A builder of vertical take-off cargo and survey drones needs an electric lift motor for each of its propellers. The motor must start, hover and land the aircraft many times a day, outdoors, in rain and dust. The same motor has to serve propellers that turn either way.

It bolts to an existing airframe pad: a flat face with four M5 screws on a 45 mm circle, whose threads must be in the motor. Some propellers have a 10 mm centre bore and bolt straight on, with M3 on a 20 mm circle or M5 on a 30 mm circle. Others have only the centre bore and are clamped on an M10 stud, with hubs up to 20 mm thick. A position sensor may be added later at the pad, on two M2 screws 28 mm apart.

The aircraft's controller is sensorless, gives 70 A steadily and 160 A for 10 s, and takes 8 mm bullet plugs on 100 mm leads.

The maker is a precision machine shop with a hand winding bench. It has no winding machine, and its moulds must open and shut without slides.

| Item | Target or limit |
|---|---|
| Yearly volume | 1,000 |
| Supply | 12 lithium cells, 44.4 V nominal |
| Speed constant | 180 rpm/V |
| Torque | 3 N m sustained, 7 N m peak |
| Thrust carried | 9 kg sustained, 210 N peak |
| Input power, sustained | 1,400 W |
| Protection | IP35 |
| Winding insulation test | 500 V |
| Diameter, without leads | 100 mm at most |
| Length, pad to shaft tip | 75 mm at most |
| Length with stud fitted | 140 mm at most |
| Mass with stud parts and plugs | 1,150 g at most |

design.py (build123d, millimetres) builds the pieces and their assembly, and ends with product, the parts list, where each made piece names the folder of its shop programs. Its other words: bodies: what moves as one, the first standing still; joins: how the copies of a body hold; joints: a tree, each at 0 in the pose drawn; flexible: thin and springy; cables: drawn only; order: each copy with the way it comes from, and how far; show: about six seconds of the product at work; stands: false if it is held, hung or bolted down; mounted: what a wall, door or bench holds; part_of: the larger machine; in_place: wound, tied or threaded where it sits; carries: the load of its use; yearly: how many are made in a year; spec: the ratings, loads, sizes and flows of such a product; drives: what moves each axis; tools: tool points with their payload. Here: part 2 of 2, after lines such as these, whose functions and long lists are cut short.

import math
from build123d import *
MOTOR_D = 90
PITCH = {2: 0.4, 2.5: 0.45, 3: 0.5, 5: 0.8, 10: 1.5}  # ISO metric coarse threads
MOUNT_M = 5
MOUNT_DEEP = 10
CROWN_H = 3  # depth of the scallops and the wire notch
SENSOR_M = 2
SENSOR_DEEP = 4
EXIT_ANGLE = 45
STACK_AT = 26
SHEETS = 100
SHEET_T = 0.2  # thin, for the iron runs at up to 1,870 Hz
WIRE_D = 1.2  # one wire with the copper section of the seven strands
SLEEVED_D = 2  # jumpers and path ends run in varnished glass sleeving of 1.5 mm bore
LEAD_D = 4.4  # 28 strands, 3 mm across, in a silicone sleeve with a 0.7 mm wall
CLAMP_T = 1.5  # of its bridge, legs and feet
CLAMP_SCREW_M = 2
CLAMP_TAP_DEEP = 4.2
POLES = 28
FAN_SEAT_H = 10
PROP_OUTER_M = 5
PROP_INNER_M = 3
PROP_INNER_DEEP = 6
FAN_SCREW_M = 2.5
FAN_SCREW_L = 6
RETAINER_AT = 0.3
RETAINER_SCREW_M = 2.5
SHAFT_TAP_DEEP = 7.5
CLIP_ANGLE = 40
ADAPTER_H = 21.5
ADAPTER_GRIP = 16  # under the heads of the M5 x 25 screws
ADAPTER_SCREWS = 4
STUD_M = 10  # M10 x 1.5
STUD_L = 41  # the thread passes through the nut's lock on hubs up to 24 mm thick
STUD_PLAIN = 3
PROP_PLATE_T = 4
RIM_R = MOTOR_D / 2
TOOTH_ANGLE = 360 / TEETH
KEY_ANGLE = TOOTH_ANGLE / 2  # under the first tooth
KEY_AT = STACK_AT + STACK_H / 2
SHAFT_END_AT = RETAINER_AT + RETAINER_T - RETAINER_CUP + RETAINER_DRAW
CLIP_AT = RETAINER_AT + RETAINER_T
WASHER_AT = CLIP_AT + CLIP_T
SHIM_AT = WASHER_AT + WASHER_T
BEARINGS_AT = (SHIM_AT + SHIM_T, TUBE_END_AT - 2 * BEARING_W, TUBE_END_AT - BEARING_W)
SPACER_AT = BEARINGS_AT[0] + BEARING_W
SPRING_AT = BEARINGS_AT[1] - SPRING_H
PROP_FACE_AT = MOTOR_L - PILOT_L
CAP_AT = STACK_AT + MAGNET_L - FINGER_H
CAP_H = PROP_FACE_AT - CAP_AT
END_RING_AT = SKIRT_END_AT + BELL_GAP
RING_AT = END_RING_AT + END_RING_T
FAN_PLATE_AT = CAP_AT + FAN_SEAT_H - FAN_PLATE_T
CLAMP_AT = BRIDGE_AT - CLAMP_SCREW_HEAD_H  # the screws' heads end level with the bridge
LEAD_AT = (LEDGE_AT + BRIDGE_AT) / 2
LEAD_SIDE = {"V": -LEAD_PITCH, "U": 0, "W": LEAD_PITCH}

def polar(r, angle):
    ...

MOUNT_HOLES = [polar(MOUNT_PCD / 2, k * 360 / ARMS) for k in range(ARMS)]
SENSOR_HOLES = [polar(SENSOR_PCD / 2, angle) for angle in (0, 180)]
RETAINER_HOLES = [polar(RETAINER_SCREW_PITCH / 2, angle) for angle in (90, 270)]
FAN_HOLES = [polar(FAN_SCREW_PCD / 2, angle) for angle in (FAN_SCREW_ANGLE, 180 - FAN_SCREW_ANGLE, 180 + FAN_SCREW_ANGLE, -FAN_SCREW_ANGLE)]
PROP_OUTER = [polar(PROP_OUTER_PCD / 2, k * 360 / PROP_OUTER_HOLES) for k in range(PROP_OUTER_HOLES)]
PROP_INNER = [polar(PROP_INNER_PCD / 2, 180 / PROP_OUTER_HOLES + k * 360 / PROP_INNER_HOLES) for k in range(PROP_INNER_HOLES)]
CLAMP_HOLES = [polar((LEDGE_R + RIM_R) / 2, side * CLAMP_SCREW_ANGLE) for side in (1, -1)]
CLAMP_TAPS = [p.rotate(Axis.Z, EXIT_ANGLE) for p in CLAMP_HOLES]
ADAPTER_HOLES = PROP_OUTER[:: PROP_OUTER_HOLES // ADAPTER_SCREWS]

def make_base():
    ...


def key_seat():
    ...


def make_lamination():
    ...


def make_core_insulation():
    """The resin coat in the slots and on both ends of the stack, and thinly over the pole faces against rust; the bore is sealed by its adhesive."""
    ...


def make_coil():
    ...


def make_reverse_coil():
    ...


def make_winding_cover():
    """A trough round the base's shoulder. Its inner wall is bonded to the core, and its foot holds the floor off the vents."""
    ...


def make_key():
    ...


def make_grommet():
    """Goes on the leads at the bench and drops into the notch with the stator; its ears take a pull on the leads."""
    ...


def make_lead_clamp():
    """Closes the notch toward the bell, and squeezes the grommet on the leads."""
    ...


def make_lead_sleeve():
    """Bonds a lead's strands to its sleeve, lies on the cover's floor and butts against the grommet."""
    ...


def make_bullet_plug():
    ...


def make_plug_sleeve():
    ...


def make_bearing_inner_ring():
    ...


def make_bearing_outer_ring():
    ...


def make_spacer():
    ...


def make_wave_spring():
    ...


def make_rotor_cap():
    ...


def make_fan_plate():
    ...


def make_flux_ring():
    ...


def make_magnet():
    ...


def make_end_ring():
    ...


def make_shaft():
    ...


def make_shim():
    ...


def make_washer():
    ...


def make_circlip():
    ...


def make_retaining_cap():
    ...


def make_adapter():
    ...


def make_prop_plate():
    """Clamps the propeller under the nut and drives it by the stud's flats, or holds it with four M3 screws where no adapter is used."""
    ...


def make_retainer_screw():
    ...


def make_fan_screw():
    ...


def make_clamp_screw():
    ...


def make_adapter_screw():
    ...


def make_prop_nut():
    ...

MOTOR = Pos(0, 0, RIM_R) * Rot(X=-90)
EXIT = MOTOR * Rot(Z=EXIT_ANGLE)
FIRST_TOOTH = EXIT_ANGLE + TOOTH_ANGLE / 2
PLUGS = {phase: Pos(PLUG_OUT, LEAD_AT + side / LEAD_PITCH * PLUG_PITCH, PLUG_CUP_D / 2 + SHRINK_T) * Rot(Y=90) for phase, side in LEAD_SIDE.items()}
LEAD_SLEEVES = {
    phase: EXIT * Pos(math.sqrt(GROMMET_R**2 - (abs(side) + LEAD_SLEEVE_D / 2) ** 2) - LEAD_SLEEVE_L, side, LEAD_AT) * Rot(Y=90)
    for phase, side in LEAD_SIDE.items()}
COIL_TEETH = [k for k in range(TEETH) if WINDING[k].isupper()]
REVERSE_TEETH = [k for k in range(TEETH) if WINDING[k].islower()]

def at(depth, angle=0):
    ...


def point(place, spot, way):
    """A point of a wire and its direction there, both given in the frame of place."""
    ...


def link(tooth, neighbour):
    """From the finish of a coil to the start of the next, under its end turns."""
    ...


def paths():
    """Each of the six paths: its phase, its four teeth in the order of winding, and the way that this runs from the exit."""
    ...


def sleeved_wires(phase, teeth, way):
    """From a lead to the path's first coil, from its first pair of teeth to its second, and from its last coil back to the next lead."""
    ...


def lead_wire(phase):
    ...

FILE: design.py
if __name__ == "__main__":
    lamination, coil, reverse_coil, magnet = make_lamination(), make_coil(), make_reverse_coil(), make_magnet()
    inner_ring, outer_ring = make_bearing_inner_ring(), make_bearing_outer_ring()
    lead_sleeve, plug, plug_sleeve = make_lead_sleeve(), make_bullet_plug(), make_plug_sleeve()
    retainer_screw, fan_screw, clamp_screw, adapter_screw = make_retainer_screw(), make_fan_screw(), make_clamp_screw(), make_adapter_screw()
    assembly = Compound(children=[
        at(0) * make_base(),  # Base-1
        MOTOR * key_seat().location * make_key(),  # Stator key-1
        *[at(STACK_AT + k * SHEET_T, KEY_ANGLE) * lamination for k in range(SHEETS)],  # Lamination
        at(STACK_AT, KEY_ANGLE) * make_core_insulation(),  # Core insulation-1
        *[at(STACK_AT, FIRST_TOOTH + k * TOOTH_ANGLE) * coil for k in COIL_TEETH],  # Coil
        *[at(STACK_AT, FIRST_TOOTH + k * TOOTH_ANGLE) * reverse_coil for k in REVERSE_TEETH],  # Reverse coil
        at(0, EXIT_ANGLE) * make_winding_cover(),  # Winding cover-1
        at(LEAD_AT, EXIT_ANGLE) * make_grommet(),  # Grommet-1
        at(CLAMP_AT, EXIT_ANGLE) * make_lead_clamp(),  # Lead clamp-1
        *[at(CLAMP_AT + CLAMP_T) * Pos(p) * clamp_screw for p in CLAMP_TAPS],  # Clamp screw
        *[place * lead_sleeve for place in LEAD_SLEEVES.values()],  # Lead sleeve
        *[place * plug for place in PLUGS.values()],  # Bullet plug
        *[place * plug_sleeve for place in PLUGS.values()],  # Plug sleeve
        *[at(depth) * outer_ring for depth in BEARINGS_AT],  # Bearing outer ring
        *[at(depth) * inner_ring for depth in BEARINGS_AT],  # Bearing inner ring
        at(SPACER_AT) * make_spacer(),  # Spacer-1
        at(SPRING_AT) * make_wave_spring(),  # Wave spring-1
        at(CAP_AT) * make_rotor_cap(),  # Rotor cap-1
        at(SHAFT_END_AT) * make_shaft(),  # Shaft-1
        at(FAN_PLATE_AT) * make_fan_plate(),  # Fan plate-1
        *[at(FAN_PLATE_AT) * Pos(p) * Rot(X=180) * fan_screw for p in FAN_HOLES],  # Fan screw
        at(RING_AT) * make_flux_ring(),  # Flux ring-1
        *[at(STACK_AT, k * 360 / POLES) * magnet for k in range(0, POLES, 2)],  # North magnet
        *[at(STACK_AT, k * 360 / POLES) * magnet for k in range(1, POLES, 2)],  # South magnet
        at(END_RING_AT) * make_end_ring(),  # End ring-1
        at(SHIM_AT) * make_shim(),  # Shim-1
        at(WASHER_AT) * make_washer(),  # Washer-1
        at(CLIP_AT, CLIP_ANGLE) * make_circlip(),  # Circlip-1
        at(RETAINER_AT) * make_retaining_cap(),  # Retaining cap-1
        *[at(RETAINER_AT) * Pos(p) * Rot(X=180) * retainer_screw for p in RETAINER_HOLES],  # Retainer screw
        at(PROP_FACE_AT) * make_adapter(),  # Propeller adapter-1
        *[at(PROP_FACE_AT + ADAPTER_GRIP) * Pos(p) * adapter_screw for p in ADAPTER_HOLES],  # Adapter screw
        at(PROP_FACE_AT + ADAPTER_H) * make_prop_plate(),  # Propeller plate-1
        at(PROP_FACE_AT + ADAPTER_H + PROP_PLATE_T) * make_prop_nut(),  # Propeller nut-1
    ])


def copies(name, count):
    return [f"{name}-{k + 1}" for k in range(count)]


def thread(d, place, start, end, male=False):
    return {"male": male, "d": d, "pitch": PITCH[d], "from": [place.X, place.Y, start], "to": [place.X, place.Y, end]}


SHEET_NAMES, COIL_NAMES = copies("Lamination", SHEETS), copies("Coil", len(COIL_TEETH)) + copies("Reverse coil", len(REVERSE_TEETH))
MAGNET_NAMES = copies("North magnet", POLES // 2) + copies("South magnet", POLES // 2)
OUTER_RINGS, INNER_RINGS = copies("Bearing outer ring", len(BEARINGS_AT)), copies("Bearing inner ring", len(BEARINGS_AT))
FAN_SCREW_NAMES, RETAINER_SCREW_NAMES = copies("Fan screw", len(FAN_HOLES)), copies("Retainer screw", len(RETAINER_HOLES))
ADAPTER_SCREW_NAMES, CLAMP_SCREW_NAMES = copies("Adapter screw", ADAPTER_SCREWS), copies("Clamp screw", len(CLAMP_HOLES))
PROP_SIDE, MOUNT_SIDE = [0, 1, 0], [0, -1, 0]
THRUST = 210  # N at peak, 21.4 kgf
MAGNET = "neodymium arc magnet N38UH 20 x 7.2 x 2.75, 180 C, nickel plated"

product = {
    "name": "EVTOL outrunner motor 8020, 180 rpm/V",
    "yearly": 1000,
    "pieces": {
        "Base": {"folder": "base", "material": "aluminium 6061-T6", "finish": "#555659 anodised",
                 "threads": [thread(MOUNT_M, p, 0, MOUNT_DEEP) for p in MOUNT_HOLES] + [thread(SENSOR_M, p, CROWN_H, CROWN_H + SENSOR_DEEP) for p in SENSOR_HOLES]
                 + [thread(CLAMP_SCREW_M, p, CLAMP_AT, CLAMP_AT - CLAMP_TAP_DEEP) for p in CLAMP_TAPS]},
        "Stator key": {"bought": "parallel key DIN6885 A 2 x 2 x 10, steel C45", "material": "steel C45", "finish": "bright steel", "grams": 0.3},
        "Lamination": {"folder": "lamination", "material": "electrical steel NO20", "finish": "dark grey steel"},
        "Core insulation": {"bought": "insulating epoxy resin coat, 180 C, 500 V", "material": "epoxy resin", "finish": "#101412 plastic", "grams": 7},  # the powder is bought, and fused on the stack
        "Coil": {"folder": "coil", "material": "copper", "finish": "#3c1d10 varnish", "flexible": True},  # strands bought with their 220 C enamel, and wound on the tooth by hand
        "Reverse coil": {"folder": "reverse_coil", "material": "copper", "finish": "#3c1d10 varnish", "flexible": True},
        "Winding cover": {"folder": "winding_cover", "material": "PPS-GF40", "finish": "#141415 plastic"},
        "Grommet": {"folder": "grommet", "material": "rubber EPDM", "finish": "black rubber"},
        "Lead clamp": {"folder": "lead_clamp", "material": "aluminium 6061-T6", "finish": "#555659 anodised"},
        "Clamp screw": {"bought": "ISO4762 M2x5", "finish": "stainless steel"},
        "Lead sleeve": {"bought": "heat-shrink sleeve 6.4 x 3, adhesive lined", "material": "polyolefin", "finish": "black plastic", "grams": 0.02},
        "Bullet plug": {"bought": "bullet plug 8 mm, gold plated, 170 A", "material": "brass", "finish": "gold", "grams": 5.8},
        "Plug sleeve": {"bought": "heat-shrink sleeve 9.5 x 16", "material": "polyolefin", "finish": "black plastic", "grams": 0.2},
        "Bearing outer ring": {"bought": "BEARING 6901", "finish": "bright steel", "grams": 7.8},  # with both shields and the balls
        "Bearing inner ring": {"bought": "BEARING 6901", "finish": "bright steel", "grams": 3.2},
        "Spacer": {"folder": "spacer", "material": "stainless steel 303", "finish": "stainless steel"},
        "Wave spring": {"bought": "wave spring washer for bearing 6901, 23.6 x 19.8 x 0.4, 50 N", "material": "stainless spring steel 301", "finish": "bright steel", "grams": 0.41, "flexible": True},
        "Rotor cap": {"folder": "rotor_cap", "material": "aluminium 6061-T6", "finish": "#1c1c1e anodised",
                      "threads": [thread(PROP_OUTER_M, p, CAP_H, FAN_SEAT_H) for p in PROP_OUTER]
                      + [thread(PROP_INNER_M, p, CAP_H, CAP_H - PROP_INNER_DEEP) for p in PROP_INNER]
                      + [thread(FAN_SCREW_M, p, FAN_SEAT_H, FAN_SEAT_H + FAN_SCREW_L) for p in FAN_HOLES]},
        "Shaft": {"folder": "shaft", "material": "stainless steel 420", "finish": "stainless steel",
                  "threads": [thread(RETAINER_SCREW_M, p, 0, SHAFT_TAP_DEEP) for p in RETAINER_HOLES]},
        "Fan plate": {"folder": "fan_plate", "material": "aluminium 5052-H32", "finish": "#333436 anodised"},
        "Fan screw": {"bought": "ISO7380 M2.5x6", "finish": "stainless steel"},
        "Flux ring": {"folder": "flux_ring", "material": "structural steel S355", "finish": "#3a3b3e paint"},  # zinc plated all over, under the paint and the magnets
        "North magnet": {"bought": MAGNET + ", north inside", "material": "neodymium", "finish": "nickel", "grams": 2.97},
        "South magnet": {"bought": MAGNET + ", south inside", "material": "neodymium", "finish": "nickel", "grams": 2.97},
        "End ring": {"folder": "end_ring", "material": "aluminium 6061-T6", "finish": "#1c1c1e anodised"},
        "Shim": {"bought": "shim ring 12 x 18 x 0.5, steel, DIN 988", "material": "steel strip, cold rolled", "finish": "steel", "grams": 0.55},
        "Washer": {"folder": "washer", "material": "stainless steel 304", "finish": "stainless steel"},
        "Circlip": {"bought": "shaft circlip 12 x 1 with low lugs, groove 11.5 x 1.1", "material": "spring steel", "finish": "blackened spring steel", "grams": 0.46},
        "Retaining cap": {"folder": "retaining_cap", "material": "stainless steel 303", "finish": "blackened steel"},
        "Retainer screw": {"bought": "ISO10642 M2.5x8", "finish": "#6f6d6a steel"},
        "Propeller adapter": {"folder": "propeller_adapter", "material": "aluminium 7075-T6", "finish": "#555659 anodised",
                              "threads": [thread(STUD_M, Vector(), ADAPTER_H + STUD_L, ADAPTER_H + STUD_PLAIN, male=True)]},
        "Adapter screw": {"bought": "ISO4762 M5x25", "finish": "stainless steel"},
        "Propeller plate": {"folder": "propeller_plate", "material": "aluminium 6061-T6", "finish": "#1c1c1e anodised"},
        "Propeller nut": {"bought": "ISO7040 M10", "finish": "stainless steel"},
    },
    "bodies": {
        "stator": ["Base-1"],
        "rotor": ["Rotor cap-1", "Shaft-1", "Fan plate-1", *FAN_SCREW_NAMES, "Flux ring-1", *MAGNET_NAMES, "End ring-1", *INNER_RINGS, "Spacer-1",
                  "Shim-1", "Washer-1", "Circlip-1", "Retaining cap-1", *RETAINER_SCREW_NAMES,
                  "Propeller adapter-1", *ADAPTER_SCREW_NAMES, "Propeller plate-1", "Propeller nut-1"],
    },
    "joins": [
        *[[a, b, "glue"] for a, b in zip(SHEET_NAMES, SHEET_NAMES[1:])],  # bonding varnish
        *[[name, "Base-1", "glue"] for name in SHEET_NAMES],
        ["Core insulation-1", SHEET_NAMES[0], "glue"],  # the coat is fused to every sheet
        ["Core insulation-1", SHEET_NAMES[-1], "glue"],
        *[[name, "Core insulation-1", "glue"] for name in COIL_NAMES],  # wound tight, dipped in varnish and baked
        ["Winding cover-1", "Core insulation-1", "glue"],  # the same varnish sets the sleeved wires in it
        *[[name, "Winding cover-1", "glue"] for name in copies("Lead sleeve", len(PLUGS))],  # and the leads' roots in its notch
        *[[a, b, "crimp"] for a, b in zip(copies("Plug sleeve", len(PLUGS)), copies("Bullet plug", len(PLUGS)))],  # shrunk on by heat
        [OUTER_RINGS[0], "Base-1", "press"],  # with retaining compound, which holds when the hot base grows
        ["Shaft-1", "Rotor cap-1", "press"],
        ["Flux ring-1", "Rotor cap-1", "press"],  # and bonded, for the cold cap shrinks out of the fit
        *[[name, seat, "glue"] for name in MAGNET_NAMES for seat in ("Flux ring-1", "Rotor cap-1")],
        ["End ring-1", "Flux ring-1", "glue"],
        ["Circlip-1", "Shaft-1", "snap"],  # it is clamped in the stack; its groove holds the rotor if the screws let go
    ],
    "joints": [{"name": "rotor", "type": "hinge", "on": "stator", "moves": "rotor", "at": [0, KEY_AT, RIM_R], "axis": PROP_SIDE}],
    # 0.053 N m/A: 3 N m at 57 A, 7 N m at 130 A for seconds; 8,000 rpm without load at 44.4 V
    "drives": [{"joint": "rotor", "by": ["Coil-1", "North magnet-1"], "rated": 3, "peak": 7, "speed": 48000, "brake": False}],
    "tools": [{"on": "Propeller adapter-1", "at": [0, PROP_FACE_AT + ADAPTER_H, RIM_R], "payload_kg": 9}],  # the sustained thrust, which pulls along the axis
    # One rail: 12 lithium cells, 44.4 V (50.4 V full), through the aircraft's sensorless speed controller, 70 A and 160 A for 10 s.
    # The controller limits the current and stops the motor; the fuse and the cells' protection are the aircraft's too.
    # The rail reaches the winding by the three 8 mm plugs, soldered to the leads U, V and W, each the 28 strands of four path ends (4.5 mm2) in a sleeve.
    # Phase A lies from U to V, B from V to W and C from W to U. There is no board, brake, encoder or sensor in the motor.
    "cables": [
        *[{"d": LEAD_D, "finish": "black rubber", "through": lead_wire(phase)} for phase in LEAD_SIDE],
        *[{"d": SLEEVED_D, "finish": "black plastic", "through": wire} for path in paths() for wire in sleeved_wires(*path)],
        *[{"d": WIRE_D, "finish": "#3c1d10 varnish", "through": link(*pair)} for _, teeth, _ in paths() for pair in (teeth[:2], teeth[2:])],
    ],
    "order": [
        {"put": ["Base-1"]},
        {"put": [OUTER_RINGS[0], INNER_RINGS[0]], "from": MOUNT_SIDE, "travel": 20},
        {"put": ["Spacer-1"], "from": PROP_SIDE, "travel": 45},
        {"put": ["Wave spring-1"], "from": PROP_SIDE, "travel": 20},
        {"put": [OUTER_RINGS[1], INNER_RINGS[1]], "from": PROP_SIDE, "travel": 20},
        {"put": [OUTER_RINGS[2], INNER_RINGS[2]], "from": PROP_SIDE, "travel": 15},
        {"put": ["Stator key-1"], "from": point(MOTOR, (0, 0, 0), polar(1, KEY_ANGLE))[2], "travel": 25},
        {"group": "wound stator", "steps": [
            {"put": SHEET_NAMES[:1]},
            *[{"put": [name], "from": PROP_SIDE, "travel": 5} for name in SHEET_NAMES[1:]],
            {"put": ["Core insulation-1"], "in_place": "poured"},
            *[{"put": [name], "in_place": "wound"} for name in COIL_NAMES],
            {"put": ["Winding cover-1"], "from": MOUNT_SIDE, "travel": 20},  # over the sleeved wires
            *[{"put": [name], "in_place": "threaded"} for name in copies("Lead sleeve", len(PLUGS))],  # then all is dipped and baked
            {"put": ["Grommet-1"], "from": point(EXIT, (0, 0, 0), (1, 0, 0))[2], "travel": 20},  # along the leads
        ]},
        {"put": ["@wound stator"], "from": PROP_SIDE, "travel": 40},  # leads and grommet drop into the open notch
        {"put": ["Lead clamp-1"], "from": PROP_SIDE, "travel": 35},
        {"put": CLAMP_SCREW_NAMES, "from": PROP_SIDE, "travel": 40},  # with thread locker
        {"group": "bell", "steps": [
            {"put": ["Rotor cap-1"]},
            {"put": ["Shaft-1"], "from": PROP_SIDE, "travel": 70},
            {"put": ["Fan plate-1"], "from": MOUNT_SIDE, "travel": 60},
            {"put": FAN_SCREW_NAMES, "from": MOUNT_SIDE, "travel": 60},  # with thread locker
            {"put": ["Flux ring-1"], "from": MOUNT_SIDE, "travel": 55},
            {"put": MAGNET_NAMES[: POLES // 2], "from": MOUNT_SIDE, "travel": 50},
            {"put": MAGNET_NAMES[POLES // 2 :], "from": MOUNT_SIDE, "travel": 50},
            {"put": ["End ring-1"], "from": MOUNT_SIDE, "travel": 30},
        ]},
        {"put": ["@bell"], "from": PROP_SIDE, "travel": 60},  # balanced, and let down in a guide against the pull of the magnets
        {"put": ["Shim-1"], "from": MOUNT_SIDE, "travel": 15},
        {"put": ["Washer-1"], "from": MOUNT_SIDE, "travel": 15},
        {"put": ["Circlip-1"], "from": MOUNT_SIDE, "travel": 15},
        {"put": ["Retaining cap-1"], "from": MOUNT_SIDE, "travel": 15},
        {"put": RETAINER_SCREW_NAMES, "from": MOUNT_SIDE, "travel": 20},  # with thread locker
        {"put": copies("Bullet plug", len(PLUGS)), "from": [1, 0, 0], "travel": 20},
        {"put": copies("Plug sleeve", len(PLUGS)), "from": [-1, 0, 0], "travel": 20},
        {"put": ["Propeller adapter-1"], "from": PROP_SIDE, "travel": 30},
        {"put": ADAPTER_SCREW_NAMES, "from": PROP_SIDE, "travel": 75},  # with thread locker
        {"put": ["Propeller plate-1"], "from": PROP_SIDE, "travel": 50},
        {"put": ["Propeller nut-1"], "from": PROP_SIDE, "travel": 45},
    ],
    "show": [
        {"move": {"rotor": 180}, "seconds": 1.5, "steady": True},
        {"move": {"rotor": 540}, "seconds": 1, "steady": True},
        {"move": {"rotor": 1980}, "seconds": 2.5, "steady": True},
        {"move": {"rotor": 2160}, "seconds": 1, "steady": True},
    ],
    "carries": [{"on": ["Propeller adapter-1"], "newtons": THRUST, "way": PROP_SIDE}],
    "stands": False,
    "mounted": ["Base-1"],
    "part_of": "eVTOL drone",
    "spec": {
        "size": [None, None, MOTOR_D],  # the motor is 90 across and 67.1 long; the leads and the adapter stand beyond that
        "grams": 872 + 105,  # the motor, and an estimate for the adapter with its screws, plate and nut and for the plugs
        "volts": 44.4, "watts": 1400, "ip": 35,
        "mates": [["Base-1", "PCD 45"], ["Base-1", "M5"], ["Rotor cap-1", "PCD 30"], ["Rotor cap-1", "PCD 20"], ["Propeller adapter-1", "M10"]],
        "loads": [{"on": "Propeller adapter-1", "newtons": THRUST, "way": PROP_SIDE, "at": [0, PROP_FACE_AT + ADAPTER_H, RIM_R]}, {"joint": "rotor", "newton_metres": 7}],
    },
}
